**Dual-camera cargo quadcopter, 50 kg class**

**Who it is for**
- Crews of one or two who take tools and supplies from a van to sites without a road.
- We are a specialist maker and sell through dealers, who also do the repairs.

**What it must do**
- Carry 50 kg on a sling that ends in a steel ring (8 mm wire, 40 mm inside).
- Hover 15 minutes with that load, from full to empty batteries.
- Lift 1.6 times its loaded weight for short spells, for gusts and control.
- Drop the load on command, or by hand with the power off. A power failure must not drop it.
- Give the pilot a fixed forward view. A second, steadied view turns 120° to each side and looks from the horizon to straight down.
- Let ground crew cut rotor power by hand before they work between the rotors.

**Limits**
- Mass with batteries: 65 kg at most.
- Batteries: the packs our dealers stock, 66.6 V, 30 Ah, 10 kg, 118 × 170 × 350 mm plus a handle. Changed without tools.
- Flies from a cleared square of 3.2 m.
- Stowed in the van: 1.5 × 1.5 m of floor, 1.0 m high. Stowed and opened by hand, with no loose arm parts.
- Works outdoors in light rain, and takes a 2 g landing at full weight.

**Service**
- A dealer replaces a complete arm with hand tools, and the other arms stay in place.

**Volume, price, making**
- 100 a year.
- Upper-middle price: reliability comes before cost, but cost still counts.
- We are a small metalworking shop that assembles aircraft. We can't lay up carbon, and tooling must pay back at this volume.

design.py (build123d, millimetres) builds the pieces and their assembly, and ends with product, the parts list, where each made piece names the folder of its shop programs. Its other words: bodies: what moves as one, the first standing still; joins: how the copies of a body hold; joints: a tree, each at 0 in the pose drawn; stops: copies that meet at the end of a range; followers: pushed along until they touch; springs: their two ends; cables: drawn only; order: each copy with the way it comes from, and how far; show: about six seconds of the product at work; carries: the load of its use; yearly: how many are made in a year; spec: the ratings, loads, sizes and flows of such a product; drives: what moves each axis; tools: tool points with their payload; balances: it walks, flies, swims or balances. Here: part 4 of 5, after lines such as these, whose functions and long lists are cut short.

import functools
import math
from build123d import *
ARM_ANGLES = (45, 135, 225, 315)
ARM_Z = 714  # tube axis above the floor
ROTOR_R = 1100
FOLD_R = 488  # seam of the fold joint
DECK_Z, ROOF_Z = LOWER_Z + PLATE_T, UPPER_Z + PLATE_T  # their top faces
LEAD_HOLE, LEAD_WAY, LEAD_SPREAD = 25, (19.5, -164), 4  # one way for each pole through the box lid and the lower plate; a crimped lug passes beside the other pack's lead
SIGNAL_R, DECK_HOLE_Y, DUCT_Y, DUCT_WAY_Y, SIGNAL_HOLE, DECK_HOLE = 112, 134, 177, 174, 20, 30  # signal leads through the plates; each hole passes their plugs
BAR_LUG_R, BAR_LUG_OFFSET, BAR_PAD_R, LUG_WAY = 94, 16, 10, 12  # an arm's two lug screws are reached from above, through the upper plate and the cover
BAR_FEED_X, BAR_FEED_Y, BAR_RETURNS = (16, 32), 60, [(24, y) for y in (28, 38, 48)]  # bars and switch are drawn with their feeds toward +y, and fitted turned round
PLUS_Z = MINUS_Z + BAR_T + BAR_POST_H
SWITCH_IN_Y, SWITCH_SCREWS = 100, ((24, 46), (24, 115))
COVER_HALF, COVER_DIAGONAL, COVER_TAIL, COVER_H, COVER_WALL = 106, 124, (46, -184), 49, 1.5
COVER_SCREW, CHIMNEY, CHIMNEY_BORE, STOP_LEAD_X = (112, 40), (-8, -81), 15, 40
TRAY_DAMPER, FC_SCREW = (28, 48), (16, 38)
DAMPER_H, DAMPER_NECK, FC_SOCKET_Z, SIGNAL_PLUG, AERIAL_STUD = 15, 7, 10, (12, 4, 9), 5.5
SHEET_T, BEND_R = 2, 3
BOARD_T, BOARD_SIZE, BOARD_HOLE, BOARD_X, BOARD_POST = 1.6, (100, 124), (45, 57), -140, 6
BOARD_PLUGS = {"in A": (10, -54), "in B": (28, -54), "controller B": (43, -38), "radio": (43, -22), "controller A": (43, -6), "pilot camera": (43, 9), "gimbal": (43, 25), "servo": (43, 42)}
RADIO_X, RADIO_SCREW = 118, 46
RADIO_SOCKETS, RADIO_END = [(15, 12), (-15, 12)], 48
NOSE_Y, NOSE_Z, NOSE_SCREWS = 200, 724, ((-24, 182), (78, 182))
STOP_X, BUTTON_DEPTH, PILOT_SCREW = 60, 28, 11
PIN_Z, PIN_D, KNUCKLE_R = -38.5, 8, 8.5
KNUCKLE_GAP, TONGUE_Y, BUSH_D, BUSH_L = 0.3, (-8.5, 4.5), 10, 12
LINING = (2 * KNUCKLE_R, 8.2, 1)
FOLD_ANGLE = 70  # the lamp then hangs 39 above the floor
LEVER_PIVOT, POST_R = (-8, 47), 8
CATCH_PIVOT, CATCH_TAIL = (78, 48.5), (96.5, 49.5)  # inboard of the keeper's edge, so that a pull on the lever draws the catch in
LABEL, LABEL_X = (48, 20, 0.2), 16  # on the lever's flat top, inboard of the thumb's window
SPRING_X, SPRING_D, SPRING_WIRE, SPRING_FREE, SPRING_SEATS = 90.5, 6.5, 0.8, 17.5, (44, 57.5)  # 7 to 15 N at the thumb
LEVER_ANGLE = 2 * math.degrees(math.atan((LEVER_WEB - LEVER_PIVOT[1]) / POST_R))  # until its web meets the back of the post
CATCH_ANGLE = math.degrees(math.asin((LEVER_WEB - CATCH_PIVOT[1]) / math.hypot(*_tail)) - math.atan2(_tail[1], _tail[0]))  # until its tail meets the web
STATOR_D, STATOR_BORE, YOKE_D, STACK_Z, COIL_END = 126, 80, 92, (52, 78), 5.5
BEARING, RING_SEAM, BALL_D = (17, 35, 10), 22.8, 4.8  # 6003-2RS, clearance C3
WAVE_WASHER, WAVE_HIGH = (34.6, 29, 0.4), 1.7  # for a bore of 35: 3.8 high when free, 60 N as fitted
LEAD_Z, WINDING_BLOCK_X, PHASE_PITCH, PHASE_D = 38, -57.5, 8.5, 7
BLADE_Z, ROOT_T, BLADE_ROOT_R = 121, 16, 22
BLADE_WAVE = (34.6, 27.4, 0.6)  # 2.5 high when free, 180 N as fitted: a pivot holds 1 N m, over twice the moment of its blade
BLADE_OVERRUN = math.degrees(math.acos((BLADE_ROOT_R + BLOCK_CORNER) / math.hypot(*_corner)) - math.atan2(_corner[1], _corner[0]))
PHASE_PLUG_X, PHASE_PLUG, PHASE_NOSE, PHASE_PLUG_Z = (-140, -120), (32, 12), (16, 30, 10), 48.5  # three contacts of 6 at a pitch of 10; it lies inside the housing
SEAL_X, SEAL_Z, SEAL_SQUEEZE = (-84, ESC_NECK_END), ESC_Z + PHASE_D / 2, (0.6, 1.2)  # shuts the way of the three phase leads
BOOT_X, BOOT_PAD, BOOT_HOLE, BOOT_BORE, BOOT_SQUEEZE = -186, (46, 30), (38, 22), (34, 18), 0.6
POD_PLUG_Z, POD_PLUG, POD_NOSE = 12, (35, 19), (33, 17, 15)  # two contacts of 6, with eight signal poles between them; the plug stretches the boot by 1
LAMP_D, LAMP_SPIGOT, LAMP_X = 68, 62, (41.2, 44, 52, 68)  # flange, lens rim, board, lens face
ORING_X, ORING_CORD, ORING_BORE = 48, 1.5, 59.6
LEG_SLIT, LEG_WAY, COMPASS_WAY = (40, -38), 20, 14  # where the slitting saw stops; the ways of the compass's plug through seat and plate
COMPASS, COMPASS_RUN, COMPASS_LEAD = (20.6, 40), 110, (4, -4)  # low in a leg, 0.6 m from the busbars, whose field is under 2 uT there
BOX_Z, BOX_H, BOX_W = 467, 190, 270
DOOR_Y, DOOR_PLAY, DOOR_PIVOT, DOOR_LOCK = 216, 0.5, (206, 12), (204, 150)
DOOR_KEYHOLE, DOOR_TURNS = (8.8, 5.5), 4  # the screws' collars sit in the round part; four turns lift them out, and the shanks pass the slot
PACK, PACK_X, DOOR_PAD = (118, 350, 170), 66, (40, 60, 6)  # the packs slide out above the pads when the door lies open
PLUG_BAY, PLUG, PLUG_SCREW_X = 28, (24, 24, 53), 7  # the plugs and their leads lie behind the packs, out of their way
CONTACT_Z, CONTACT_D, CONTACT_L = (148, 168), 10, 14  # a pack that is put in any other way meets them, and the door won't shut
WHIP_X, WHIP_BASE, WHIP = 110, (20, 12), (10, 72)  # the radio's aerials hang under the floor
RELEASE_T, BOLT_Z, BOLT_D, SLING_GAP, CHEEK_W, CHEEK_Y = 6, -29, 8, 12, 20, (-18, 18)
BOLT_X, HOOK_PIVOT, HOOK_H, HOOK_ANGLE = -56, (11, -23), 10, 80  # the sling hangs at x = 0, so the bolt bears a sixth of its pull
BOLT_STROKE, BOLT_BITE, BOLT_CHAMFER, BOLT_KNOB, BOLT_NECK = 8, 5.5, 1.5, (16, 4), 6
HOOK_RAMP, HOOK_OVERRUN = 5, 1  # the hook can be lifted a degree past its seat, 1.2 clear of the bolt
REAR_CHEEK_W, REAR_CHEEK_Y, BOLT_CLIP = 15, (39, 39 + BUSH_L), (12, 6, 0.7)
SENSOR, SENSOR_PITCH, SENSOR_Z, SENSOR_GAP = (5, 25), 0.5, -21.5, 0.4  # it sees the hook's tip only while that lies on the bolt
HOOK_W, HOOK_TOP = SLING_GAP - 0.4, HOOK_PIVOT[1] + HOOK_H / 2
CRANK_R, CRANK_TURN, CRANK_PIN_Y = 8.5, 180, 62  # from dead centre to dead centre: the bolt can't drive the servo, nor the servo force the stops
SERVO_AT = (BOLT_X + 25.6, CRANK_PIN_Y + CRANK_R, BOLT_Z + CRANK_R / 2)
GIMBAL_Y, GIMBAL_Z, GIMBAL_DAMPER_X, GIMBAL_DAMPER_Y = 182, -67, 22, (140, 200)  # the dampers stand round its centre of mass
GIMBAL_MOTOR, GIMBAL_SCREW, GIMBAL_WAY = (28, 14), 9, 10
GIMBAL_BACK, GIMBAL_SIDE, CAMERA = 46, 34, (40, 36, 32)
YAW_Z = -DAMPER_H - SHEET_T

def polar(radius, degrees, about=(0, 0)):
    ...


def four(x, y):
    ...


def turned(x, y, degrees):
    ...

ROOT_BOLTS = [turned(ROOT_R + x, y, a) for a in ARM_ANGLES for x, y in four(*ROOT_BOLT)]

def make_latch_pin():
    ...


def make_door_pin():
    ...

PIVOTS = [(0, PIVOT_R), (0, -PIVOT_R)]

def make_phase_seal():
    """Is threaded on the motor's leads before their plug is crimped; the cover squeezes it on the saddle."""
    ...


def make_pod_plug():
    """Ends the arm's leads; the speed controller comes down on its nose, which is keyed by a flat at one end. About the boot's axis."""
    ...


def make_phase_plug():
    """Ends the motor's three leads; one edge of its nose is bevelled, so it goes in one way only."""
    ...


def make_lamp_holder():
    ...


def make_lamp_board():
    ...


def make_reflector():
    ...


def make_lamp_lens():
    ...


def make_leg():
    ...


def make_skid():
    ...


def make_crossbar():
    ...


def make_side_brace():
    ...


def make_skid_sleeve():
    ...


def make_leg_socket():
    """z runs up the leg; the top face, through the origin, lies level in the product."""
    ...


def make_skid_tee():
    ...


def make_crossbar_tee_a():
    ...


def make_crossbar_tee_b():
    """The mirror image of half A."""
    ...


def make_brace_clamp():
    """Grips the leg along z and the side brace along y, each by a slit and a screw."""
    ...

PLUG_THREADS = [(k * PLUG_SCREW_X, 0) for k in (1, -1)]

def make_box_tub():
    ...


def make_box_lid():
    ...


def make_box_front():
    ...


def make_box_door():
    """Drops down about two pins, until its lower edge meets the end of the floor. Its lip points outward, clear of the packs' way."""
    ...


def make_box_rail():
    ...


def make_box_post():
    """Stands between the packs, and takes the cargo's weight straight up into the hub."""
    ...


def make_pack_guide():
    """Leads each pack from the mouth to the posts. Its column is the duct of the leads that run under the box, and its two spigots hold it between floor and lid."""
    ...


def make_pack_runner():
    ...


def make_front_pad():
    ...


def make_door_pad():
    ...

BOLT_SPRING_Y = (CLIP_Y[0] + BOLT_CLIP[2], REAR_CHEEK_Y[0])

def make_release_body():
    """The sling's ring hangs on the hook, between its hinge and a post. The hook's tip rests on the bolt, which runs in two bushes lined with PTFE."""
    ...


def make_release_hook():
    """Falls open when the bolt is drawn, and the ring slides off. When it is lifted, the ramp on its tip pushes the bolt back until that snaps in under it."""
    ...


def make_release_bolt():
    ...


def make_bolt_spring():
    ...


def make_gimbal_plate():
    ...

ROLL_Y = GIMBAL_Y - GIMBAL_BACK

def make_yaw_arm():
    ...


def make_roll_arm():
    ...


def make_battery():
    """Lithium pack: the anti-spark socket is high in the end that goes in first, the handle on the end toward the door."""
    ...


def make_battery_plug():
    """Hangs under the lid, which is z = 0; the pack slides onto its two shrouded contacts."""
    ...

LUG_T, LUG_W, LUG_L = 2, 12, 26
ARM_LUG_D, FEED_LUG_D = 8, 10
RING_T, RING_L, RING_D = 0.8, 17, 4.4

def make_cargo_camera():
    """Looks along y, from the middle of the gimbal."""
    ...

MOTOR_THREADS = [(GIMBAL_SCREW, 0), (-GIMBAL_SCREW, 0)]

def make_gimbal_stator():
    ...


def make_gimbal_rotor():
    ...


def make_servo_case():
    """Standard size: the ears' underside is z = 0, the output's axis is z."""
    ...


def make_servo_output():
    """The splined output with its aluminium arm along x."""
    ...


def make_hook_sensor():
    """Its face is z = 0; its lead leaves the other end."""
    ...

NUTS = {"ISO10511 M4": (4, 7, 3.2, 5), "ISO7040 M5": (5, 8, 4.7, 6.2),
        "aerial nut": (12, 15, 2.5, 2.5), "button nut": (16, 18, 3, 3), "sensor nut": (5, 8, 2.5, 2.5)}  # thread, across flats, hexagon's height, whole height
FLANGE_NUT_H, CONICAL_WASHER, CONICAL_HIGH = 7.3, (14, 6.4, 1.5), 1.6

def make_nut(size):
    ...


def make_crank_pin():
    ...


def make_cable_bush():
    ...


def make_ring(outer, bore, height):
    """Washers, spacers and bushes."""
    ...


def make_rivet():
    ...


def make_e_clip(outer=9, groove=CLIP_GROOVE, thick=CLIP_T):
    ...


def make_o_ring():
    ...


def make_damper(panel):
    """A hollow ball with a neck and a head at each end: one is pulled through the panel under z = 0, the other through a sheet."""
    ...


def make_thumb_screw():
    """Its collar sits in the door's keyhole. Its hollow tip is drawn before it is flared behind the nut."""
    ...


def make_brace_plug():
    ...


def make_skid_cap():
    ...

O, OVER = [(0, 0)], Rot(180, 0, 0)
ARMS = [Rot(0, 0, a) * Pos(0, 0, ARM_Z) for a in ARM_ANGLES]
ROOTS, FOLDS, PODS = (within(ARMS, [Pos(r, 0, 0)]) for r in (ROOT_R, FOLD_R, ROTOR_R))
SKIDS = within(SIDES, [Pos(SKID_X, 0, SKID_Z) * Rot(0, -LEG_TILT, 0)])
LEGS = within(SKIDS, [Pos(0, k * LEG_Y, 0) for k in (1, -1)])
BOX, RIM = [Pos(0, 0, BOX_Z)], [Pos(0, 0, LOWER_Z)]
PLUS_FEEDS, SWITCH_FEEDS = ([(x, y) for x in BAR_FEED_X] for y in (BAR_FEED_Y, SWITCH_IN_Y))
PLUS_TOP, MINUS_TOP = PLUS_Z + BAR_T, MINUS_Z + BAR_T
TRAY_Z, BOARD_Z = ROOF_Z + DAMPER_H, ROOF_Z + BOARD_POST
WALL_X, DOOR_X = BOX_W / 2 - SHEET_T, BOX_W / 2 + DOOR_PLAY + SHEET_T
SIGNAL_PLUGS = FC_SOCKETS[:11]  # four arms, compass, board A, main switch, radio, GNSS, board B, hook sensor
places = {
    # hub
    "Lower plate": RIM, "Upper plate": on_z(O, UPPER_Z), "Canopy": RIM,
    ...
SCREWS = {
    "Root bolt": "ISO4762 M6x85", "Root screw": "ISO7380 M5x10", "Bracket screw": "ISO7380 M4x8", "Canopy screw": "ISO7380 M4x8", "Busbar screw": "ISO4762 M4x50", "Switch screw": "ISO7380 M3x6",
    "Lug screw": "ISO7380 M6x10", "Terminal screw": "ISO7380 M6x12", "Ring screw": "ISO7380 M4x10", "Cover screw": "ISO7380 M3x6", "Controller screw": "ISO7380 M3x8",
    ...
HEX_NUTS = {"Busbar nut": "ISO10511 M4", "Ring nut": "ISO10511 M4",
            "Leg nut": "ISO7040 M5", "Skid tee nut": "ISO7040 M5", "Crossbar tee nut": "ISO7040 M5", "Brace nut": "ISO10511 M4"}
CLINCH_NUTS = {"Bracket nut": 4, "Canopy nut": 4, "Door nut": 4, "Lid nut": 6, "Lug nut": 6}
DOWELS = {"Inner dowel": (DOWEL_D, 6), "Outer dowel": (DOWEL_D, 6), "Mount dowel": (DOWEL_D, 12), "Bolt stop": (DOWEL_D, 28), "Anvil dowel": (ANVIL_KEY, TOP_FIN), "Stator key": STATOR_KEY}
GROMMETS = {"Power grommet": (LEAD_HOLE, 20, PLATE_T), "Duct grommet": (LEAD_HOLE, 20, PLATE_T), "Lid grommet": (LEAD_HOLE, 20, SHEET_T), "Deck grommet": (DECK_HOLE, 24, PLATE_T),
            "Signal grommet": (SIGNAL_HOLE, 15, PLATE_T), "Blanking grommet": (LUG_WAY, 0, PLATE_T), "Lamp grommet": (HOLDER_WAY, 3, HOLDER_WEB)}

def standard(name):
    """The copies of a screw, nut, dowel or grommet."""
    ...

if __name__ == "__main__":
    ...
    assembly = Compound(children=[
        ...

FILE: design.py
        *[place * make_pod_plug() for place in places["Pod plug"]],  # Pod plug
        *[place * make_phase_plug() for place in places["Phase plug"]],  # Phase plug
        *[place * make_phase_seal() for place in places["Phase seal"]],  # Phase seal
        *standard("ESC screw"),  # ESC screw
        *standard("ESC fixing screw"),  # ESC fixing screw
        *[place * make_lamp_holder() for place in places["Lamp holder"]],  # Lamp holder
        *[place * make_lamp_lens() for place in places["Lamp lens"]],  # Lamp lens
        *[place * make_o_ring() for place in places["Lamp seal"]],  # Lamp seal
        *[place * make_lamp_board() for place in places["Lamp board"]],  # Lamp board
        *[place * make_reflector() for place in places["Reflector"]],  # Reflector
        *standard("Lamp grommet"),  # Lamp grommet
        *[place * make_ring(7, 3.2, 0.5) for place in places["Lamp washer"]],  # Lamp washer
        *standard("Lamp screw"),  # Lamp screw
        *[place * make_leg() for place in places["Leg"]],  # Leg
        *[place * make_leg_socket() for place in places["Leg socket"]],  # Leg socket
        *standard("Leg screw"),  # Leg screw
        *standard("Leg bolt"),  # Leg bolt
        *standard("Leg nut"),  # Leg nut
        *[place * make_skid() for place in places["Skid"]],  # Skid
        *[place * make_skid_sleeve() for place in places["Skid sleeve"]],  # Skid sleeve
        *[place * make_skid_cap() for place in places["Skid cap"]],  # Skid cap
        *[place * make_skid_tee() for place in places["Skid tee"]],  # Skid tee
        *[place * make_crossbar_tee_a() for place in places["Crossbar tee A"]],  # Crossbar tee A
        *[place * make_crossbar_tee_b() for place in places["Crossbar tee B"]],  # Crossbar tee B
        *standard("Skid tee bolt"),  # Skid tee bolt
        *standard("Skid tee nut"),  # Skid tee nut
        *standard("Crossbar tee bolt"),  # Crossbar tee bolt
        *standard("Crossbar tee nut"),  # Crossbar tee nut
        *[place * make_crossbar() for place in places["Crossbar"]],  # Crossbar
        *[place * make_side_brace() for place in places["Side brace"]],  # Side brace
        *[place * make_brace_clamp() for place in places["Brace clamp"]],  # Brace clamp
        *[place * make_brace_plug() for place in places["Brace plug"]],  # Brace plug
        *standard("Brace screw"),  # Brace screw
        *standard("Brace nut"),  # Brace nut
        *[place * make_box_tub() for place in places["Box tub"]],  # Box tub
        *[place * make_box_lid() for place in places["Box lid"]],  # Box lid
        *[place * make_box_front() for place in places["Box front"]],  # Box front
        *[place * make_box_door() for place in places["Box door"]],  # Box door
        *[place * make_rivet() for place in places["Front rivet"]],  # Front rivet
        *[place * make_rivet() for place in places["Lid rivet"]],  # Lid rivet
        *[place * make_box_rail() for place in places["Box rail"]],  # Box rail
        *standard("Rail bolt"),  # Rail bolt
        *standard("Lid nut"),  # Lid nut
        *[place * make_box_post() for place in places["Box post"]],  # Box post
        *standard("Post bolt"),  # Post bolt
        *standard("Release screw"),  # Release screw
        *standard("Lid grommet"),  # Lid grommet
        *[place * make_pack_guide() for place in places["Pack guide"]],  # Pack guide
        *[place * make_pack_runner() for place in places["Pack runner"]],  # Pack runner
        *standard("Runner screw"),  # Runner screw
        *[place * make_front_pad() for place in places["Front pad"]],  # Front pad
        *[place * make_door_pad() for place in places["Door pad"]],  # Door pad
        *[place * make_door_pin() for place in places["Door pin"]],  # Door pin
        *[place * make_e_clip() for place in places["Door clip"]],  # Door clip
        *[place * make_thumb_screw() for place in places["Door screw"]],  # Door screw
        *standard("Door nut"),  # Door nut
        *[place * make_battery() for place in places["Battery"]],  # Battery
        *[place * make_battery_plug() for place in places["Battery plug"]],  # Battery plug
        *standard("Plug screw"),  # Plug screw
        *[place * make_release_body() for place in places["Release body"]],  # Release body
        *[place * make_release_hook() for place in places["Release hook"]],  # Release hook
        *[place * make_latch_pin() for place in places["Hook pin"]],  # Hook pin
        *[place * make_e_clip() for place in places["Hook clip"]],  # Hook clip
        *[place * make_release_bolt() for place in places["Release bolt"]],  # Release bolt
        *standard("Bolt stop"),  # Bolt stop
        *[place * make_ring(BUSH_D, BOLT_D, BUSH_L) for place in places["Bolt bush"]],  # Bolt bush
        *[place * make_e_clip(*BOLT_CLIP) for place in places["Bolt clip"]],  # Bolt clip
        *[place * make_bolt_spring() for place in places["Bolt spring"]],  # Bolt spring
        *[place * make_hook_sensor() for place in places["Hook sensor"]],  # Hook sensor
        *[place * make_nut("sensor nut") for place in places["Sensor nut"]],  # Sensor nut
        *[place * make_servo_case() for place in places["Servo case"]],  # Servo case
        *[place * make_servo_output() for place in places["Servo output"]],  # Servo output
        *[place * make_crank_pin() for place in places["Crank pin"]],  # Crank pin
        *standard("Servo screw"),  # Servo screw
        *[place * make_damper(SHEET_T) for place in places["Gimbal damper"]],  # Gimbal damper
        *[place * make_gimbal_plate() for place in places["Gimbal plate"]],  # Gimbal plate
        *[place * make_yaw_arm() for place in places["Yaw arm"]],  # Yaw arm
        *[place * make_roll_arm() for place in places["Roll arm"]],  # Roll arm
        *[place * make_gimbal_stator() for place in places["Gimbal stator"]],  # Gimbal stator
        *[place * make_gimbal_rotor() for place in places["Gimbal rotor"]],  # Gimbal rotor
        *standard("Stator screw"),  # Stator screw
        *standard("Rotor screw"),  # Rotor screw
        *[place * make_cable_bush() for place in places["Cable bush"]],  # Cable bush
        *[place * make_cargo_camera() for place in places["Cargo camera"]],  # Cargo camera
        *standard("Cargo camera screw"),  # Cargo camera screw
    ])


# ======== The product
def every(*names):
    return [f"{name}-{i + 1}" for name in names for i in range(len(places[name]))]


def of(k, *names, among=len(ARMS)):
    """The copies that belong to arm k (or to leg k)."""
    return [copy for name in names for n in [len(places[name]) // among] for copy in every(name)[k * n:(k + 1) * n]]


def one(k, name):
    return of(k, name)[0]


def blades(k):
    return every(("Blade CCW", "Blade CW")[k % 2])[k // 2 * 2:k // 2 * 2 + 2]


def point(frame, x, y, z):
    return [round(v, 3) for v in (frame * Pos(x, y, z)).position]


def way(frame, x, y, z):
    return [round(a - b, 6) for a, b in zip((frame * Pos(x, y, z)).position, frame.position)]


def made(material, finish, *names, **more):
    return {name: {"folder": name.lower().replace(" ", "_"), "material": material, "finish": finish, **more} for name in names}


def bought(what, material, finish, grams, **more):
    return {"bought": what, "material": material, "finish": finish, "grams": grams, **more}


PITCH = {3: 0.5, 4: 0.7, SENSOR[0]: SENSOR_PITCH, 6: 1, 12: 1, 16: 1}


def thread(d, points, start, end, male=False):
    return [{"male": male, "d": d, "pitch": PITCH[d], "from": [x, y, start], "to": [x, y, end]} for x, y in points]


BLACK, PAINT, AL, AL7, SHEET = "#1c1d20 anodised", "#1c1d20 paint", "aluminium 6061-T6", "aluminium 7075-T6", "aluminium 5052-H32"
MOTOR_KIT = "frameless outrunner motor 126 x 26, 36 slots, 42 poles, 50 KV, 66 V, 4 kW (10 kW peak)"
MOTOR_BEARING = "sealed deep groove ball bearing {} x {} x {}, 6003-2RS, clearance C3".format(*BEARING)
GIMBAL_UNIT = "brushless gimbal motor 28 x 14, hollow shaft, with magnetic encoder and driver, 12 V 3 W"
SERVO_UNIT = "hobby servo standard 65 g, digital, 270 deg, 3.2 N m, 7.4 V, with aluminium arm"
BUTTON_UNIT = "emergency stop button for a 16 mm hole, 30 mm mushroom head, twist release, break contact 3 A"
SENSOR_UNIT = "inductive proximity switch M5 x 0.5, 25 long, 1.5 mm on all metals, 5 V 10 mA, with its nut and lead"
BUSH = "steel strip with sintered bronze and PTFE lining"
pieces = {
    **made(AL7, PAINT, "Lower plate", "Upper plate", "Inner tube", "Outer tube"), **made(AL7, BLACK, "Leg"),
    **made(AL, BLACK, "Root block", "Inner socket", "Outer socket", "Latch lever", "Safety catch", "Motor saddle", "Mount cap", "Motor base", "Bell", "Hub yoke", "Hub cap", "ESC base", "ESC cover",
           "Lamp holder", "Skid", "Crossbar", "Side brace", "Leg socket", "Box rail", "Box post", "Release body", "Release hook"),
    **made(SHEET, BLACK, "Canopy bracket", "Nose bracket", "Tray", "Gimbal plate", "Yaw arm", "Roll arm"),
    **made(SHEET, "#26272a paint", "Box tub", "Box lid", "Box front", "Box door"),
    **made("ASA", "#f0202c plastic", "Canopy"),
    **made("PA6-GF30", "black plastic", "Skid tee", "Crossbar tee A", "Crossbar tee B"),
    **made("PA12", "black plastic", "Brace clamp", "Bar cover", "Pack guide"), **made("acetal (POM)", "black plastic", "Pack runner"),
    **made("stainless steel 303", "stainless steel", "Door pin", "Pivot sleeve", "Retainer", "Bearing spacer", "Release bolt", "Fold shoe"),
    **made("stainless steel 420", "stainless steel", "Latch pin", "Hook pin", folder="latch_pin"), **made("stainless steel 420", "stainless steel", "Anvil"),
    **made("stainless steel 304", "stainless steel", "Catch spring", "Bolt spring"),
    **made("alloy steel 42CrMo4", "blackened steel", "Motor shaft"),
    **made("mild steel S235", PAINT, "Rotor can"),
    **made("copper", "tin", "Busbar"), **made("phenolic laminate", "brown plastic", "Insulator", "Insulator cap"),
    **made("PC", "clear", "Lamp lens"), **made("ABS", "#f2f3f5 chrome", "Reflector"),
    **made("FR4", "green", "Power board"), **made("FR4", "white", "Lamp board"),
    **made("rubber EPDM", "black rubber", "Cable boot", "Phase seal"), **made("foam", "black foam", "Skid sleeve", "Front pad", "Door pad"),
    **{name: bought(f"folding propeller blade 49.5 x 18 in, {hand}, solid root 44 x 16 with a 14 mm eye, rated 3,400 rpm, from a pair matched to 0.2 g and 20 g mm",
                    "carbon and epoxy sandwich laminate", "#3a322c plastic", 200) for name, hand in (("Blade CCW", "anticlockwise"), ("Blade CW", "clockwise"))},
    "Stator": bought(MOTOR_KIT, "laminated silicon steel", "steel", 900), "Windings": bought(MOTOR_KIT, "varnished copper", "copper", 480),
    "Magnet ring": bought(MOTOR_KIT, "neodymium magnets", "nickel", 235),
    "Bearing outer ring": bought(MOTOR_BEARING, "bearing steel 100Cr6", "steel", 22), "Bearing inner ring": bought(MOTOR_BEARING, "bearing steel 100Cr6", "steel", 17),
    "ESC module": bought("potted sensorless FOC speed controller, 18S, 120 A (200 A peak), PWM and CAN, with a 12 V lamp output and two sockets", "circuit board on an aluminium spreader", "green", 240),
    "Pod plug": bought("keyed sealed plug, two 6 mm contacts of 80 A (160 A peak) and eight signal poles", "PA6 with gold-plated contacts", "black plastic", 38),
    "Phase plug": bought("keyed three-pole motor plug, 6 mm contacts of 120 A (200 A peak)", "PA6 with gold-plated contacts", "black plastic", 32),
    "Battery": bought("lithium battery pack 18S 66.6 V 30 Ah, with 200 A slow fuse, protection, thermistor, handle and two-pole anti-spark socket", "lithium pouch cells in a plastic case", "#17181b plastic", 10000),
    "Battery plug": bought("floating blind-mate two-pole battery plug, 200 A (400 A peak)", "PA6 with gold-plated contacts", "black plastic", 75, threads=thread(4, PLUG_THREADS, 0, -10)),
    "Power switch": bought("solid-state main switch 100 V 300 A (600 A peak), with precharge, current sensor, two fused auxiliary outlets and enable loop", "PBT case on an aluminium base", "black", 150,
                           threads=thread(6, PLUS_FEEDS + SWITCH_FEEDS, PLUS_Z - DECK_Z, PLUS_Z - DECK_Z - 12)),
    "Arm lug": bought("tube cable lug 10 mm2, M6", "copper", "tin", 6), "Feed lug": bought("tube cable lug 16 mm2, M6", "copper", "tin", 10),
    "Ring terminal": bought("insulated ring terminal for M4 and a lead of 1 mm2", "copper", "tin", 0.7),
    "Flight controller": bought("flight controller with three inertial units, barometer and CAN, 5 V 3 W", "aluminium and plastic case", "orange plastic", 75, threads=thread(3, four(*FC_SCREW), 0, 8)),
    "Signal plug": bought("keyed locking signal plug, six poles, 1.25 mm pitch", "PA6", "white plastic", 0.4),
    "Radio": bought("control and two-channel video radio with two aerial sockets, 12 V 8 W", "aluminium case", "dark grey", 100),
    "Radio aerial": bought("screw-mount dipole aerial 2.4 GHz, with its coaxial lead", "plastic sleeve on a brass stud", "black plastic", 18, threads=thread(12, O, 0, -AERIAL_STUD, True)),
    "Compass": bought("potted three-axis magnetometer with CAN, 5 V 0.2 W", "plastic case", "black plastic", 16,
                      threads=[{"male": False, "d": 3, "pitch": PITCH[3], "from": [-COMPASS[0] / 2, 0, 0], "to": [-3, 0, 0]}]),
    "GNSS aerial": bought("screw-mount GNSS receiver, 5 V 0.5 W", "plastic dome", "#2a1c22 plastic", 22, threads=thread(12, O, 0, -AERIAL_STUD, True)),
    "Pilot camera": bought("pilot camera 1080p, 12 V 2 W", "aluminium case", "black", 28, threads=thread(3, [(k * (PILOT_SCREW + 1), 0) for k in (1, -1)], 0, -8)),
    "Cargo camera": bought("daylight and thermal camera block, 12 V 4 W", "aluminium case", "dark grey", 85),
    "Stop button": bought(BUTTON_UNIT, "PA6 and brass", "red", 22, threads=thread(16, O, 0, -15, True)), "Button nut": bought(BUTTON_UNIT, "brass", "nickel", 2.4, threads=thread(16, O, 0, 3)),
    "Gimbal stator": bought(GIMBAL_UNIT, "aluminium, steel and copper", "black", 22, threads=thread(3, MOTOR_THREADS, 0, 5.5)),
    "Gimbal rotor": bought(GIMBAL_UNIT, "aluminium and magnets", "black", 18, threads=thread(3, MOTOR_THREADS, GIMBAL_MOTOR[1], GIMBAL_MOTOR[1] - 6.5)),
    "Servo case": bought(SERVO_UNIT, "pa6, glass-filled", "black plastic", 63), "Servo output": bought(SERVO_UNIT, "aluminium", "aluminium", 4, threads=thread(4, [(CRANK_R, 0)], 12.1, 16.6)),
    "Crank pin": bought("slotted headless screw with shank M4 x 10, ISO 2342, class 45H", "alloy steel", "blackened steel", 0.9, threads=thread(4, O, 0, 4.5, True)),
    "Fold pin": bought("shoulder screw 8 x 30, M6, ISO 7379, class 12.9, zinc flake coated to ISO 10683", "alloy steel", "zinc steel", 19, threads=thread(6, O, 0, -11, True)),
    **{name: bought(f"wrapped composite bush 8 x {BUSH_D} x {BUSH_L}", BUSH, "tin-plated steel", 2.5) for name in ("Fold bush", "Bolt bush")},
    "Fold lining": bought("friction washer {1} x {0:g} x {2}".format(*LINING), "phenolic laminate", "brown plastic", 0.25),
    **{name: bought("conical spring washer M6, DIN 6796, {1} x {0} x {2}, 2 high when free, 8.6 kN".format(*CONICAL_WASHER), "spring steel", "zinc steel", 1.4) for name in ("Fold washer", "Terminal washer")},
    "Anvil spring": bought("stack of 16 disc springs DIN 2093 A 10, 10 x 5.2 x 0.5, in four packs of four, 1.3 kN", "spring steel", "blackened steel", 3.6),
    "Root dowel": bought("ring dowel 8 x 10 for M6", "steel", "zinc steel", 1.5),
    "Hook sensor": bought(SENSOR_UNIT, "stainless steel", "stainless steel", 3, threads=thread(SENSOR[0], O, 0, SENSOR[1], True)),
    "Sensor nut": bought(SENSOR_UNIT, "stainless steel", "stainless steel", 0.7, threads=thread(SENSOR[0], O, 0, NUTS["sensor nut"][2])),
    "Aerial nut": bought("thin lock nut M12 x 1, 15 across flats, 2.5 high", "brass", "nickel", 1.7, threads=thread(12, O, 0, NUTS["aerial nut"][2])),
    "Blade bush": bought("wrapped composite bush 12 x 14 x 15", BUSH, "tin-plated steel", 4.5),
    "Cable bush": bought("nylon cable bush for a 10 mm hole, 2 mm panel", "PA6", "black plastic", 0.1),
    **{name: bought("all-metal flange lock nut M6, class 10, zinc plated, ISO 7044", "steel", "zinc steel", 4, threads=thread(6, O, 0, FLANGE_NUT_H)) for name in ("Root nut", "Fold nut")},
    "Blade washer": bought("nylon friction washer 12 x 36 x 1", "PA6", "black plastic", 1),
    "Board spacer": bought("aluminium round spacer M3 x 6, plain, outside 6", "aluminium", "plain aluminium", 0.3),
    "Skid cap": bought("domed rubber ferrule for a tube of 25", "rubber", "black rubber", 9),
    "Brace plug": bought("tube end plug or cap, ribbed plug for tube 20 x 1.5", "LDPE", "black plastic", 1.8),
    "Latch label": bought("printed self-adhesive label {} x {} x {}, HOLD ARM AT MOTOR BEFORE OPENING".format(*LABEL), "polyester", "#f4c20d plastic", 0.3),
    "Door screw": bought("knurled thumb screw M4, turned to drawing, with 8 mm collar, nylon locking patch and hollow tip for flaring, head 16 x 7", "stainless steel 303", "stainless steel", 12.7,
                         threads=thread(4, O, -1.8, -10.7, True)),
    # The controller floats at 16 Hz and the gimbal at 14, under the rotors' 25 to 47 Hz and the blades' 50 to 93
    **{name: bought(f"hollow silicone damper ball 17 x 15, for 7 mm holes, {rate} N/mm", "silicone", "black rubber", 1.6, flexible=True) for name, rate in (("Tray damper", 0.3), ("Gimbal damper", 0.5))},
    "Bearing spring": bought("wave spring washer for bearing 6202, {} x {} x {}, 60 N".format(*WAVE_WASHER), "spring steel", "bright steel", 0.9, flexible=True),
    "Wave washer": bought("wave spring washer {} x {} x {}, 180 N".format(*BLADE_WAVE), "spring steel", "bright steel", 1.6, flexible=True),
    **{name: bought(f"rubber grommet for a {hole} mm hole, {f'bore {bore}' if bore else 'blind'}, {panel} mm panel", "rubber", "black rubber", hole / 7, flexible=True) for name, (hole, bore, panel) in GROMMETS.items()},
    "Compass grommet": bought(f"split push-in grommet for a {COMPASS_WAY} mm hole and a 3 mm lead", "rubber", "black rubber", 0.9, flexible=True),
    "Lamp seal": {"bought": f"ORING {ORING_BORE}x{ORING_CORD}"}, "Lamp washer": {"bought": "NYLON M3"}, "Bolt clip": {"bought": f"DIN6799 {BOLT_CLIP[1]}"},
    **{name: {"bought": "DIN6799 4"} for name in ("Latch clip", "Door clip", "Hook clip")},
    "Front rivet": {"bought": "RIVET 3x4", "finish": "blackened steel"}, "Lid rivet": {"bought": "RIVET 3x4", "finish": "blackened steel"},
    **{name: {"bought": size, "finish": "blackened steel"} for name, size in (SCREWS | HEX_NUTS).items()},
    **{name: {"bought": f"CLINCH M{d}"} for name, d in CLINCH_NUTS.items()},
    **{name: {"bought": "ISO2338 {}x{}".format(*size)} for name, size in DOWELS.items()},
}
pieces["Lamp screw"]["finish"] = pieces["Compass screw"]["finish"] = "stainless steel"

bodies, joints, stops, springs, drives, joins = {"frame": ["Lower plate-1"]}, [], [], [], [], []


def joint(name, on, moves, frame, at, axis, kind="hinge", **more):
    bodies[name] = moves
    joints.append({"name": name, "type": kind, "on": on, "moves": name, "at": point(frame, *at), "axis": way(frame, *axis), **more})


def stop(name, at, *between):
    stops.append({"joint": name, "at": at, "between": list(between)})


def join(how, to, *copies):
    joins.extend([copy, to, how] for copy in copies)


for k, (fold, pod) in enumerate(zip(FOLDS, PODS)):
    n, inner, outer, lever, catch = k + 1, one(k, "Inner socket"), one(k, "Outer socket"), one(k, "Latch lever"), one(k, "Safety catch")
    joint(f"fold {n}", "frame", of(k, "Outer socket", "Outer tube", "Outer pinch screw", "Outer dowel", "Fold bush", "Fold lining", "Anvil", "Anvil spring", "Anvil dowel",
                                   "Motor saddle", "Mount cap", "Mount bolt", "Mount dowel", "Motor screw", "Motor base", "Stator key",
                                   "Stator", "Windings", "Bearing outer ring", "Bearing spring", "ESC base", "ESC cover", "ESC module", "ESC screw", "ESC fixing screw", "Cable boot", "Pod plug",
                                   "Phase plug", "Phase seal", "Lamp holder", "Lamp lens", "Lamp seal", "Lamp board", "Reflector", "Lamp grommet", "Lamp washer", "Lamp screw"),
          fold, (0, 0, PIN_Z), (0, 1, 0), range=[0, FOLD_ANGLE], after={f"catch {n}": CATCH_ANGLE, f"latch {n}": LEVER_ANGLE}, holds_by=[one(k, "Fold shoe"), one(k, "Fold lining")])
    joint(f"latch {n}", "frame", of(k, "Latch lever", "Latch label", "Catch spring", "Latch pin", "Latch clip"), fold, (LEVER_PIVOT[0], 0, LEVER_PIVOT[1]), (0, -1, 0),
          range=[0, LEVER_ANGLE], after={f"catch {n}": CATCH_ANGLE}, holds_by=[catch, outer])
    joint(f"catch {n}", f"latch {n}", [catch], fold, (CATCH_PIVOT[0], 0, CATCH_PIVOT[1]), (0, -1, 0), range=[0, CATCH_ANGLE])
    joint(f"rotor {n}", f"fold {n}", of(k, "Bell", "Rotor can", "Magnet ring", "Motor shaft", "Bearing inner ring", "Bearing spacer", "Retainer", "Retainer screw", "Hub yoke", "Hub cap", "Hub screw",
                                        "Pivot sleeve", "Pivot screw", "Blade washer", "Wave washer"), pod, (0, 0, STACK_Z[1]), (0, 0, (-1) ** k))
    for i, (copy, (x, y)) in enumerate(zip(blades(k), PIVOTS)):  # spread at 90
        name = f"blade {n}{'ab'[i]}"
        bush = of(k, "Blade bush")[i]
        joint(name, f"rotor {n}", [copy, bush], pod, (x, y, BLADE_Z), (0, 0, 2 * i - 1), range=[-BLADE_OVERRUN, 180 + BLADE_OVERRUN], holds_by=[of(k, "Blade washer")[i], copy])
        join("press", copy, bush)
        stop(name, -BLADE_OVERRUN, copy, one(k, "Hub yoke"))
        stop(name, 180 + BLADE_OVERRUN, copy, one(k, "Hub yoke"))
    for name, at, a, b in (("fold", 0, inner, outer), ("fold", FOLD_ANGLE, inner, outer), ("latch", 0, lever, outer), ("latch", LEVER_ANGLE, lever, inner), ("catch", 0, catch, lever), ("catch", CATCH_ANGLE, catch, lever)):
        stop(f"{name} {n}", at, a, b)
    springs.append({"copy": one(k, "Catch spring"), "from": [f"catch {n}", point(fold, SPRING_X, 0, SPRING_SEATS[0])], "to": [f"latch {n}", point(fold, SPRING_X, 0, SPRING_SEATS[1])]})
    drives.append({"joint": f"rotor {n}", "by": of(k, "Stator", "Magnet ring"), "rated": 18, "peak": 33, "speed": 2800 * 6, "brake": False})  # 0.19 N m/A at 95 and 175 A
    join("glue", one(k, "Inner tube"), inner)  # the sockets are pinched while the epoxy is wet
    join("glue", one(k, "Outer tube"), outer)
    join("clamp", one(k, "Inner tube"), *of(k, "Root block"), inner)
    join("clamp", one(k, "Outer tube"), outer, *of(k, "Motor saddle", "Mount cap"))
    join("press", inner, one(k, "Inner dowel"))
    join("press", outer, *of(k, "Outer dowel", "Anvil dowel", "Fold bush"))  # wrapped bushes come oversize for their H7 seats, and are drawn as fitted
    join("glue", outer, *of(k, "Fold lining"))
    join("glue", lever, one(k, "Latch label"))
    join("press", one(k, "Motor saddle"), one(k, "Mount dowel"))
    join("press", one(k, "Motor base"), one(k, "Bearing outer ring"), one(k, "Stator key"))
    join("press", one(k, "ESC module"), *of(k, "Pod plug", "Phase plug"))
    join("press", one(k, "Motor shaft"), *of(k, "Bearing inner ring", "Bell"))
    join("glue", one(k, "Motor base"), one(k, "Stator"))  # stator, magnets and can: epoxy for 180 C
    join("glue", one(k, "Rotor can"), *of(k, "Magnet ring", "Bell"))
    join("glue", one(k, "Outer tube"), one(k, "Lamp holder"))  # sealant
    join("glue", one(k, "ESC base"), one(k, "ESC module"))  # thermal adhesive, then potted

for k in range(len(LEGS)):
    leg, skid = f"Leg-{k + 1}", f"Skid-{k // 2 + 1}"  # skid and crossbar are shut in by the tees and their pegs
    halves, tees, clamp = of(k, "Skid tee", among=4), of(k, "Crossbar tee A", "Crossbar tee B", among=4), f"Brace clamp-{k + 1}"
    join("clamp", leg, *halves, *tees, clamp, f"Leg socket-{k + 1}")
    join("clamp", f"Side brace-{k // 2 + 1}", clamp)
    join("press", f"Side brace-{k // 2 + 1}", f"Brace plug-{k + 1}")
    join("glue", skid, f"Skid sleeve-{k + 1}", f"Skid cap-{k + 1}")
    join("press", f"Canopy bracket-{k // 2 + 1}", f"Bracket nut-{k + 1}", f"Canopy nut-{k + 1}")
join("press", "Busbar-2", *every("Lug nut")[:4])
join("press", "Busbar-1", *every("Lug nut")[4:])
join("press", "Lower plate-1", "Compass grommet-1")
join("press", "Flight controller-1", *every("Signal plug"))  # each plug has a small latch of its own
join("press", "Box lid-1", *every("Lid nut"))
join("press", "Box tub-1", *every("Door nut"))
join("press", "Release body-1", "Bolt stop-1", *every("Bolt bush"))
for bush, holder in zip(every("Cable bush"), every("Gimbal plate", "Yaw arm", "Roll arm")):
    join("glue", holder, bush)
join("glue", "Box front-1", "Front pad-1")
join("glue", "Box door-1", *every("Door pad"))
for n in (1, 2):
    join("press", f"Battery-{n}", f"Battery plug-{n}")  # the two contacts are sprung

box = BOX[0]
UNSCREWED = {f"door screw {n}": 360 * DOOR_TURNS for n in (1, 2)}  # they stay in their nuts
for name, copy, side in zip(UNSCREWED, every("Door screw"), (1, -1)):
    joint(name, "frame", [copy], box, (side * DOOR_X, *DOOR_LOCK), (side, 0, 0), "screw", pitch=PITCH[4], range=[0, UNSCREWED[name]])
joint("door", "frame", every("Box door", "Door pad"), box, (0, *DOOR_PIVOT), (-1, 0, 0), range=[0, 90], after=UNSCREWED, holds_by=["Door screw-1", "Box door-1"])
joint("release", "frame", ["Servo output-1", "Crank pin-1"], box, SERVO_AT, (1, 0, 0), range=[0, CRANK_TURN])
joint("release bolt", "frame", ["Release bolt-1", "Bolt clip-1"], box, (BOLT_X, 0, BOLT_Z), (0, 1, 0), "slide", range=[0, BOLT_STROKE])
joint("hook", "frame", ["Release hook-1"], box, (HOOK_PIVOT[0], 0, HOOK_PIVOT[1]), (0, -1, 0), range=[-HOOK_OVERRUN, HOOK_ANGLE], after={"release": CRANK_TURN}, holds_by=["Release bolt-1", "Release hook-1"])
joint("camera yaw", "frame", ["Gimbal rotor-1", "Yaw arm-1", "Cable bush-2", "Gimbal stator-2", *every("Rotor screw")[:2], *every("Stator screw")[2:4]], box, (0, GIMBAL_Y, YAW_Z), (0, 0, 1), range=[-150, 150])
joint("camera roll", "camera yaw", ["Gimbal rotor-2", "Roll arm-1", "Cable bush-3", "Gimbal stator-3", *every("Rotor screw")[2:], *every("Stator screw")[4:]], box, (0, ROLL_Y, GIMBAL_Z), (0, 1, 0), range=[-40, 40])
joint("camera pitch", "camera roll", ["Gimbal rotor-3", *every("Cargo camera", "Cargo camera screw")], box, (GIMBAL_SIDE, GIMBAL_Y, GIMBAL_Z), (1, 0, 0), range=[-90, 25])
stop("door", 90, "Box door-1", "Box tub-1")
stop("release bolt", 0, "Bolt clip-1", "Release body-1")
stop("release bolt", BOLT_STROKE, "Release bolt-1", "Bolt stop-1")
stop("hook", -HOOK_OVERRUN, "Release hook-1", "Release body-1")
stop("hook", HOOK_ANGLE, "Release hook-1", "Release body-1")
springs.append({"copy": "Bolt spring-1", "from": ["release bolt", point(box, BOLT_X, BOLT_SPRING_Y[0], BOLT_Z)], "to": ["frame", point(box, BOLT_X, BOLT_SPRING_Y[1], BOLT_Z)]})
drives.append({"joint": "release", "by": ["Servo case-1", "Servo output-1"], "rated": 1.1, "peak": 3.2, "speed": 460})
drives += [{"joint": f"camera {axis}", "by": [f"Gimbal stator-{n}", f"Gimbal rotor-{n}"], "rated": 0.05, "peak": 0.1, "speed": 90} for n, axis in enumerate(("yaw", "roll", "pitch"), 1)]


# ---- Order of assembly
def put(copies, toward=None, travel=60, frame=Location()):
    copies = [copies] if isinstance(copies, str) else copies
    return [{"put": copies, **({"from": way(frame, *toward), "travel": travel} if toward else {})}]


def fit(copies, sign=1, travel=50):
    """Puts copies on along their own z, those that point one way in one step."""
    steps = {}
    for copy in copies:
        name, _, n = copy.rpartition("-")
        steps.setdefault(tuple(way(places[name][int(n) - 1], 0, 0, sign)), []).append(copy)
    return [{"put": some, "from": list(toward), "travel": travel} for toward, some in steps.items()]


def steer(copies, *path, frame=Location()):
    """Puts copies in by several straight moves, given from their place outward."""
    return [{"put": copies, "path": [way(frame, *move) for move in path]}]


def group(name, steps, toward, travel, frame=Location()):
    return [{"group": name, "steps": steps}, *put("@" + name, toward, travel, frame)]


ABOVE, BELOW, OUT, IN, AHEAD, BEHIND = (0, 0, 1), (0, 0, -1), (1, 0, 0), (-1, 0, 0), (0, 1, 0), (0, -1, 0)

def arm_steps(k):
    f, n, a = ARMS[k], k + 1, functools.partial(of, k)
    rings = list(map(list, zip(a("Bearing outer ring"), a("Bearing inner ring"))))
    pins, clips = a("Latch pin"), a("Latch clip")
    rotor = put(a("Rotor can")) + put(a("Magnet ring"), ABOVE) + put(a("Bell"), ABOVE) + put(a("Motor shaft"), ABOVE, 80)
    motor = (put(a("Motor base")) + put(rings[0], BELOW) + put(a("Bearing spacer", "Bearing spring"), ABOVE) + put(rings[1], ABOVE) + fit(a("Stator key")) + put(a("Stator", "Windings"), ABOVE)
             + group(f"rotor {n}", rotor, ABOVE, 70) + put(a("Retainer"), BELOW) + fit(a("Retainer screw")))
    lamp = put(a("Lamp holder")) + [step for name in ("Lamp grommet", "Lamp seal", "Lamp board", "Reflector", "Lamp lens", "Lamp washer", "Lamp screw") for step in fit(a(name))]
    esc = (group(f"controller {n}", put(a("ESC base")) + put(a("ESC module"), ABOVE), IN, 40, f) + put(a("Phase seal"), ABOVE) + steer(a("Phase plug"), (18, 0, 0), (0, 0, 40), frame=f)
           + put(a("ESC cover"), ABOVE) + fit(a("ESC screw")) + fit(a("ESC fixing screw")))
    mount = put(a("Motor saddle")) + put(a("Mount dowel"), ABOVE) + group(f"motor {n}", motor, ABOVE, 30) + fit(a("Motor screw")) + esc
    outer = (put(a("Outer socket")) + fit(a("Fold bush"), travel=30) + fit(a("Fold lining"), travel=30) + fit(a("Anvil spring"), travel=80) + fit(a("Anvil"), travel=80) + fit(a("Anvil dowel"))
             + put(a("Outer tube"), OUT, 90, f) + put(a("Outer dowel"), ABOVE) + fit(a("Outer pinch screw"))
             + put(a("Cable boot"), ABOVE) + put(a("Pod plug"), ABOVE) + group(f"lamp {n}", lamp, OUT, 30, f)  # the pod plug's leads go down through the boot, lugs first
             + group(f"mount {n}", mount, ABOVE, 50) + put(a("Mount cap"), BELOW) + fit(a("Mount bolt")))
    lever = put(a("Latch lever")) + fit(a("Latch label")) + put(a("Catch spring"), BELOW) + put(a("Safety catch"), BELOW) + fit(pins[1:]) + put(clips[1:], IN, 12, f)
    return (put(a("Inner socket")) + put(a("Inner tube"), IN, 90, f) + put(a("Inner dowel"), ABOVE) + fit(a("Inner pinch screw"))
            + steer(a("Fold shoe"), (0, -8, 0), (30, 0, 0), frame=f) + group(f"outer arm {n}", outer, OUT, 30, f) + fit(a("Fold pin")) + fit(a("Fold washer")) + fit(a("Fold nut"))
            + [{"group": f"lever {n}", "steps": lever}] + steer([f"@lever {n}"], (4, 0, 0), (4, 0, 40), frame=f) + fit(pins[:1]) + put(clips[:1], IN, 20, f))


def root_steps(k):
    """An arm slides into the finished hub, its lugs first, and comes out again the same way. Its four bolts are tightened last."""
    screws = [copy for copy, place in zip(every("Lug screw"), places["Lug screw"]) if math.isclose((ARMS[k].inverse() * place).position.X, BAR_LUG_R)]
    nuts = []  # they come in between the ends of the bolts and the box: along the arm, or along the box where a leg stands in that way
    for copy, (x, y) in zip(of(k, "Root nut"), ROOT_BOLTS[4 * k:]):
        nuts += steer([copy], (0, 0, -11.5), (math.copysign(160, x) * (abs(x) < abs(y)), math.copysign(160, y), 0))
    return (put(of(k, "Arm lug"), OUT, 170, ARMS[k]) + fit(screws, travel=70)
            + group(f"arm {k + 1}", arm_steps(k), OUT, 130, ARMS[k]) + fit(of(k, "Root screw")) + nuts)


def propeller_steps(k):
    a, washers = functools.partial(of, k), of(k, "Blade washer")
    bushed = [step for copy, bush in zip(blades(k), a("Blade bush")) for step in group(f"bushed {copy}", put(copy) + put(bush, ABOVE), ABOVE, 60)]
    under, over = ([step for copies in layers for step in put(copies, ABOVE)] for layers in (
        (a("Hub yoke"), a("Pivot sleeve", "Wave washer"), washers[:2]), (washers[2:], a("Hub cap"), a("Hub screw", "Pivot screw"))))
    return under + bushed + over


def gear_steps(side):
    f, legs = SKIDS[side], (2 * side, 2 * side + 1)
    a = lambda *names: [copy for k in legs for copy in of(k, *names, among=4)]
    compass = [] if side else fit(["Compass-1"], travel=620) + fit(["Compass screw-1"])
    return (put(f"Skid-{side + 1}") + put(a("Leg"), ABOVE, 30, f) + compass + fit(a("Skid tee")) + fit(a("Skid tee bolt")) + fit(a("Skid tee nut")) + fit(a("Skid sleeve"), travel=200) + fit(a("Skid cap"))
            + fit(a("Brace clamp"), travel=170) + fit(a("Brace screw")[::2]) + fit(a("Brace nut")[::2], travel=15)
            + fit([f"Side brace-{side + 1}"], travel=260) + fit(a("Brace screw")[1::2]) + fit(a("Brace nut")[1::2], travel=15) + fit(a("Brace plug")))


runners, runner_screws, stator_screws, rotor_screws, aerial_nuts = map(every, ("Pack runner", "Runner screw", "Stator screw", "Rotor screw", "Aerial nut"))
motor_of = lambda n: [f"Gimbal stator-{n}", f"Gimbal rotor-{n}"]
gimbal = (put("Gimbal plate-1") + fit(["Cable bush-1"]) + put(every("Gimbal damper"), ABOVE) + put(motor_of(1), BELOW) + fit(stator_screws[:2]) + put("Yaw arm-1", BELOW) + fit([*rotor_screws[:2], "Cable bush-2"])
          + put(motor_of(2), AHEAD, 80) + fit(stator_screws[2:4]) + put("Roll arm-1", AHEAD, 80) + fit([*rotor_screws[2:], "Cable bush-3"]) + put(motor_of(3), IN, 80) + fit(stator_screws[4:])
          + put("Cargo camera-1", IN) + fit(every("Cargo camera screw")))
hook = (put("Release body-1") + steer(["Bolt bush-1"], (0, 15, 0), (0, 0, -30)) + fit(["Bolt bush-2"]) + put("Release hook-1", BELOW) + fit(["Hook pin-1"]) + put("Hook clip-1", IN, 12)
        + put("Bolt spring-1", BELOW) + put("Release bolt-1", AHEAD, 110) + put("Bolt clip-1", IN, 20) + put("Bolt stop-1", BELOW) + fit(["Hook sensor-1"]) + fit(["Sensor nut-1"]))
release = (group("release body", hook, BELOW, 60) + fit(every("Release screw"))
           + group("servo", put(["Servo case-1", "Servo output-1"]) + put("Crank pin-1", IN), OUT, 80) + fit(every("Servo screw")))
lid = put("Box lid-1") + fit(every("Lid nut")) + fit(every("Lid grommet")) + fit(runners[6:]) + fit(runner_screws[12:]) + put(every("Battery plug"), BELOW) + fit(every("Plug screw"))
battery_box = (put("Box tub-1") + fit(every("Door nut")) + fit(runners[:6], travel=30) + fit(runner_screws[:12]) + put(every("Box post"), ABOVE, 200) + put("Pack guide-1", ABOVE, 200)
               + release + group("gimbal", gimbal, BELOW, 40) + fit(every("Radio aerial")) + fit(aerial_nuts[1:], travel=200)
               + group("lid", lid, ABOVE, 60) + fit(every("Lid rivet")) + group("front", put("Box front-1") + put("Front pad-1", AHEAD), BEHIND, 40) + fit(every("Front rivet")) + put(every("Box rail"), ABOVE))
nose = put("Nose bracket-1") + fit(["Pilot camera-1"], -1) + fit(every("Pilot camera screw")) + fit(["Stop button-1"]) + fit(["Button nut-1"])
deck = (put("Upper plate-1") + fit(every("Deck grommet", "Signal grommet")) + group("nose", nose, BELOW, 30) + fit(every("Nose screw")) + fit(every("Tray damper"))
        + group("tray", put("Tray-1") + put("Flight controller-1", ABOVE) + fit(every("Controller screw")), ABOVE, 30)
        + fit(every("Board spacer")) + fit(["Power board-1"]) + fit(every("Board screw")) + fit(["Radio-1"]) + fit(every("Radio screw")))
lug_nuts, terminal_screws = every("Lug nut"), every("Terminal screw")
minus_bar = put("Busbar-1") + fit(lug_nuts[4:]) + put(every("Ring terminal"), ABOVE) + fit(every("Ring screw")) + fit(every("Ring nut"))
plus_bar = put("Busbar-2") + fit(lug_nuts[:4])
order = (put("Lower plate-1") + fit(every("Power grommet", "Duct grommet")) + put(every("Leg socket"), BELOW) + fit(every("Leg screw"))
         + [step for n in (0, 1) for step in group(f"bracket {n + 1}", put(f"Canopy bracket-{n + 1}") + fit(of(n, "Bracket nut", "Canopy nut", among=2)), ABOVE, 30)] + fit(every("Bracket screw"))
         + fit(["Power switch-1"]) + fit(every("Switch screw")) + fit(every("Insulator")[:2]) + group("minus bar", minus_bar, ABOVE, 50) + fit(every("Insulator")[2:]) + group("plus bar", plus_bar, ABOVE, 30)
         + fit(every("Insulator cap")) + fit(every("Busbar screw")) + fit(every("Busbar nut")) + fit(every("Terminal washer")) + fit(terminal_screws[:2])
         + group("battery box", battery_box, BELOW, 80) + fit(every("Rail bolt", "Post bolt"))
         + put(every("Feed lug"), ABOVE) + fit(terminal_screws[2:] + every("Lug screw")[8:])  # the packs' lugs have come up through the grommets
         + fit(["Bar cover-1"], travel=80) + fit(every("Cover screw"), travel=80)
         + put(every("Root block")[::2], ABOVE) + fit(every("Root dowel")) + put(every("Root block")[1::2], ABOVE) + group("deck", deck, ABOVE, 80) + fit(every("Root bolt"), travel=100)
         + [step for k in range(len(ARMS)) for step in root_steps(k)] + fit(every("Blanking grommet"))
         + [step for side in (0, 1) for step in group(f"gear {side + 1}", gear_steps(side), BELOW, 70, SKIDS[side])] + fit(every("Leg bolt")) + fit(every("Leg nut"), travel=20)
         + steer(["Compass grommet-1"], (0, 0, 40), (15, -15, 0), (75, 0, 0)) + fit(every("Signal plug"))  # the compass's plug has come up through both plates
         + put(every("Crossbar"), BELOW, 40) + fit(every("Crossbar tee A")) + fit(every("Crossbar tee B"))
         + fit(every("Crossbar tee bolt")) + fit(every("Crossbar tee nut"))
         + group("canopy", put("Canopy-1") + fit(["GNSS aerial-1"]) + fit(aerial_nuts[:1]), ABOVE, 150) + fit(every("Canopy screw"))
         + [step for k in range(len(ARMS)) for step in propeller_steps(k)]
         + put(every("Battery"), AHEAD, 420) + group("door", put("Box door-1") + fit(every("Door pad")), AHEAD, 60)
         + fit(every("Door pin")) + put(every("Door clip"), BEHIND, 12) + fit(every("Door screw")))  # with the door open again, pliers flare the screws' tips behind their nuts

# Supply rails
#   66.6 V  two 18S 30 Ah packs in parallel; 235 A in loaded hover, 600 A for seconds. Each pack's 200 A fuse guards its plug and its two 16 mm2 leads:
#           plus through the main switch and its current sensor to the plus bar, minus to the minus bar. Each arm has two 10 mm2 leads (59 A, 150 A peak),
#           in a braided sleeve through the fold. The switch takes its own 0 V from the minus bar.
#   66.6 V  twice 2 A, from the switch's two fused outlets, which stay live when the drives are cut, to inlets A (J1) and B (J7) of the power board;
#           each inlet has its own return to the minus bar. The board is lacquered against damp.
#   12 V    3.3 A from inlet A, 27 W taken: radio (J3), pilot camera (J4), gimbal motors and cargo camera (J5), each behind its own fuse.
#   7.4 V   4 A for the release servo alone (J6), by a second 40 W converter from inlet B.
#   5 V     twice for the flight controller, which feeds the GNSS receiver and the compass: from inlet A by J2, and from inlet B by J8, each in a six-pole lead.
# Drives and inputs
#   Rotors: each has its speed controller (120 A, 200 A peak) in the pod and three phase leads of 10 mm2; the rotor's angle is estimated from the windings, and it is braked electrically.
#           At 109 kg they hover at 2,080 rpm, 16 N m and 84 A; at 2,800 rpm they lift 1.8 times that weight.
#           A shielded lead from the flight controller carries PWM and CAN. The controller's 12 V outlet feeds the lamp board. All end in the pod's two plugs, which have 6 mm contacts.
#   Gimbal: each motor has its own driver and magnetic encoder; CAN and 12 V run from one to the next through the hollow shafts.
#   Release: PWM from the flight controller, passed on by the power board; the hook's sensor takes 5 V from the flight controller and reports the hook locked.
#   Video: from both cameras over the board to the radio, whose aerials hang under the box.
#   Stop button: opens the main switch's enable loop, which cuts all four drives; it is struck before anyone works between the rotors, and after its release they are armed only by radio.
#           Turning rotors are stopped from afar, by the radio's kill command through the flight controller, which takes two hands for one second.
def cable(d, colour, *route, frame=Location()):
    """A lead along corners, each rounded to four diameters; a body's name in the route carries it from there on."""
    body, corners = "frame", []
    for item in route:
        if isinstance(item, str):
            body = item
        else:
            corners.append((body, (frame * Pos(*item)).position))
    runs = [b - a for (_, a), (_, b) in zip(corners, corners[1:])]
    rooms = [run.length * (0.97 if k in (0, len(runs) - 1) else 0.48) for k, run in enumerate(runs)]
    through = [(*corners[0], runs[0])]
    for k, (body, p) in enumerate(corners[1:-1]):
        back = min(max(4 * d * math.tan(math.radians(runs[k].get_angle(runs[k + 1]) / 2)), 2 * d), rooms[k], rooms[k + 1])
        through += [(body, p - runs[k].normalized() * back, runs[k]), (body, p + runs[k + 1].normalized() * back, runs[k + 1])]
    through.append((*corners[-1], runs[-1]))
    return {"d": d, "finish": f"{colour} rubber", "through": [[body, [round(v, 2) for v in p], [round(v, 3) for v in run.normalized()]] for body, p, run in through]}


def along_arm(k, start, low, up):
    """Twisted twice round in the inner tube, which is the slack for the fold, then low through the joint and up into the pod's plug."""
    twist = [(175 + 31 * i, *polar(19, start + 90 * i)) for i in range(9)]
    x, y = ROTOR_R + BOOT_X + up[0], up[1]
    return [*twist, (FOLD_R - 30, *low), f"fold {k + 1}", (FOLD_R + 90, *low), (x, y, low[1] - 6), (x, y, POD_PLUG_Z)]


def board_plug(name, aside=0):
    return BOARD_X + BOARD_PLUGS[name][0] + aside, BOARD_PLUGS[name][1], BOARD_Z + BOARD_T


def over(start, z, *way_points):
    """Up from start to the height z, and on at that height."""
    return [start, *((x, y, z) for x, y in (start[:2], *way_points))]


def down_to(end, z):
    return over(end, z)[::-1]


PLUG_TOP, LUG_END = TRAY_Z + SHEET_T + FC_SOCKET_Z + SIGNAL_PLUG[2], BAR_LUG_R + LUG_L
FC_PLUGS, LOOM_Z, OVER_COVER = [(x, y, PLUG_TOP) for x, y in SIGNAL_PLUGS], PLUG_TOP + 10, DECK_Z + COVER_H + 6
cables = []
for k, (arm, pod) in enumerate(zip(ARMS, PODS)):
    for colour, side, z, start in (("red", 1, PLUS_TOP, -20), ("black", -1, MINUS_TOP, 210)):
        lug_end = (LUG_END, side * BAR_LUG_OFFSET, z + ARM_LUG_D / 2 - ARM_Z)
        cables.append(cable(7, colour, lug_end, (LUG_END + 25, *lug_end[1:]), *along_arm(k, start, (8 * side, -10), (10 * side, 0)), frame=arm))
    socket_at = (*turned(*SIGNAL_PLUGS[k], -ARM_ANGLES[k]), PLUG_TOP - ARM_Z)
    cables.append(cable(4, "grey", *over(socket_at, LOOM_Z + 5 - ARM_Z, (SIGNAL_R, 0)), (SIGNAL_R, 0, OVER_COVER - ARM_Z), *along_arm(k, 95, (0, 0), (-2, 0)), frame=arm))
    phase = [(WINDING_BLOCK_X, LEAD_Z), (SEAL_X[1], SEAL_Z), (SEAL_X[0] - 10, SEAL_Z), (PHASE_PLUG_X[1] + 8, PHASE_PLUG_Z), (PHASE_PLUG_X[1], PHASE_PLUG_Z)]
    cables += [cable(PHASE_D, "black", f"fold {k + 1}", *((x, i * PHASE_PITCH, z) for x, z in phase), frame=pod) for i in (-1, 0, 1)]
    cables.append(cable(3, "black", f"fold {k + 1}", *over((BOOT_X + 2, 4, POD_PLUG_Z), 0, (LAMP_X[0] - 40, 0), (LAMP_X[2], 0)), frame=pod))

# The packs' leads: from the plugs' inner sides, up behind the packs and into the tail of the bar cover
FEED_Z = PLUS_Z + FEED_LUG_D / 2
for colour, side, lug_y, z in (("red", -1, SWITCH_IN_Y, PLUS_Z), ("black", 1, BAR_FEED_Y, MINUS_TOP)):
    for pack, aside, lug_x in zip((-side, side), (-LEAD_SPREAD, LEAD_SPREAD), BAR_FEED_X):
        x, y, low = side * (LEAD_WAY[0] + aside), LEAD_WAY[1] - side * LEAD_SPREAD, BOX_Z + CONTACT_Z[0]
        cables.append(cable(8, colour, (pack * (PACK_X - PLUG[0] / 2), y, low), (x, y, low), (x, y, FEED_Z), (side * lug_x, -lug_y - LUG_L, z + FEED_LUG_D / 2)))

# The small leads of the switch and the minus bar; five rise through the cover's chimney
SWITCH_TOP, RETURN_Z = PLUS_Z - 5, MINUS_TOP + RING_D / 2
RETURNS = [(x - RING_L, -y, RETURN_Z) for x, y in BAR_RETURNS]
for inlet, start, side, lane, turn_y in (("in A", RETURNS[2], -1, 4.8, -88), ("in B", RETURNS[1], 1, 2, -78)):
    x, y = CHIMNEY[0] + lane, CHIMNEY[1] + 3.5 * side
    for colour, aside, z, lower, foot in (("red", -2, PLUG_TOP - 3, [], (CHIMNEY[0] - 3, y, SWITCH_TOP)), ("black", 2, PLUG_TOP, [start, (x, start[1], RETURN_Z)], (x, y, RETURN_Z))):
        plug = board_plug(inlet, aside)
        cables.append(cable(2.5, colour, *lower, *over(foot, z, (plug[0], turn_y)), *down_to(plug, z)))
cables += [
    cable(2.5, "black", RETURNS[0], (-BAR_FEED_X[0] + 2, RETURNS[0][1], RETURN_Z), (-BAR_FEED_X[0] + 2, 8 - BAR_FEED_Y, RETURN_Z)),  # 0 V of the switch
    cable(3, "grey", *over((CHIMNEY[0] - 5, CHIMNEY[1], SWITCH_TOP), LOOM_Z, (-35, -62), (-35, FC_PLUGS[6][1])), *down_to(FC_PLUGS[6], LOOM_Z)),  # current sensor and kill
    cable(4, "black", (STOP_X, NOSE_Y - BUTTON_DEPTH, NOSE_Z), (STOP_X, 150, NOSE_Z), (STOP_LEAD_X, 130, DECK_Z + 3), (STOP_LEAD_X, -90, DECK_Z + 3), (8 - BAR_FEED_X[0], -90, DECK_Z + 3)),  # stop button
]


def down_the_duct(x, deck_y, duct_y):
    """Through the upper plate, under the pilot camera, and down through the lower plate and the pack guide."""
    z = DECK_Z + 21 + deck_y - DECK_HOLE_Y
    return [(x, deck_y, z), (x, duct_y, z), (x, duct_y, UNDER_FLOOR)]


UNDER_FLOOR, GIMBAL_AT, RIM_R, AERIAL_Z = BOX_Z - 10, BOX_Z + GIMBAL_Z, GIMBAL_MOTOR[0] / 2, ROOF_Z + RADIO_SOCKETS[0][1]
SERVO_LEAD = (SERVO_AT[0] + 20, SERVO_AT[1] + 10.1, BOX_Z + SERVO_AT[2])
SENSOR_LEAD = (BOLT_X, -HOOK_W / 2 - SENSOR_GAP - SENSOR[1], BOX_Z + SENSOR_Z)
for side, (x, _), z in zip((-1, 1), RADIO_SOCKETS, (AERIAL_Z + 5, AERIAL_Z)):
    cables.append(cable(3, "black", (RADIO_X + x, RADIO_END, AERIAL_Z), (RADIO_X + x, 100, AERIAL_Z), *((u, DECK_HOLE_Y - 1, z) for u in (70, 1.8 * side)),
                        *down_the_duct(1.8 * side, DECK_HOLE_Y - 1, DUCT_Y), (side * (WHIP_X - WHIP_BASE[0] / 2), DUCT_Y, UNDER_FLOOR)))
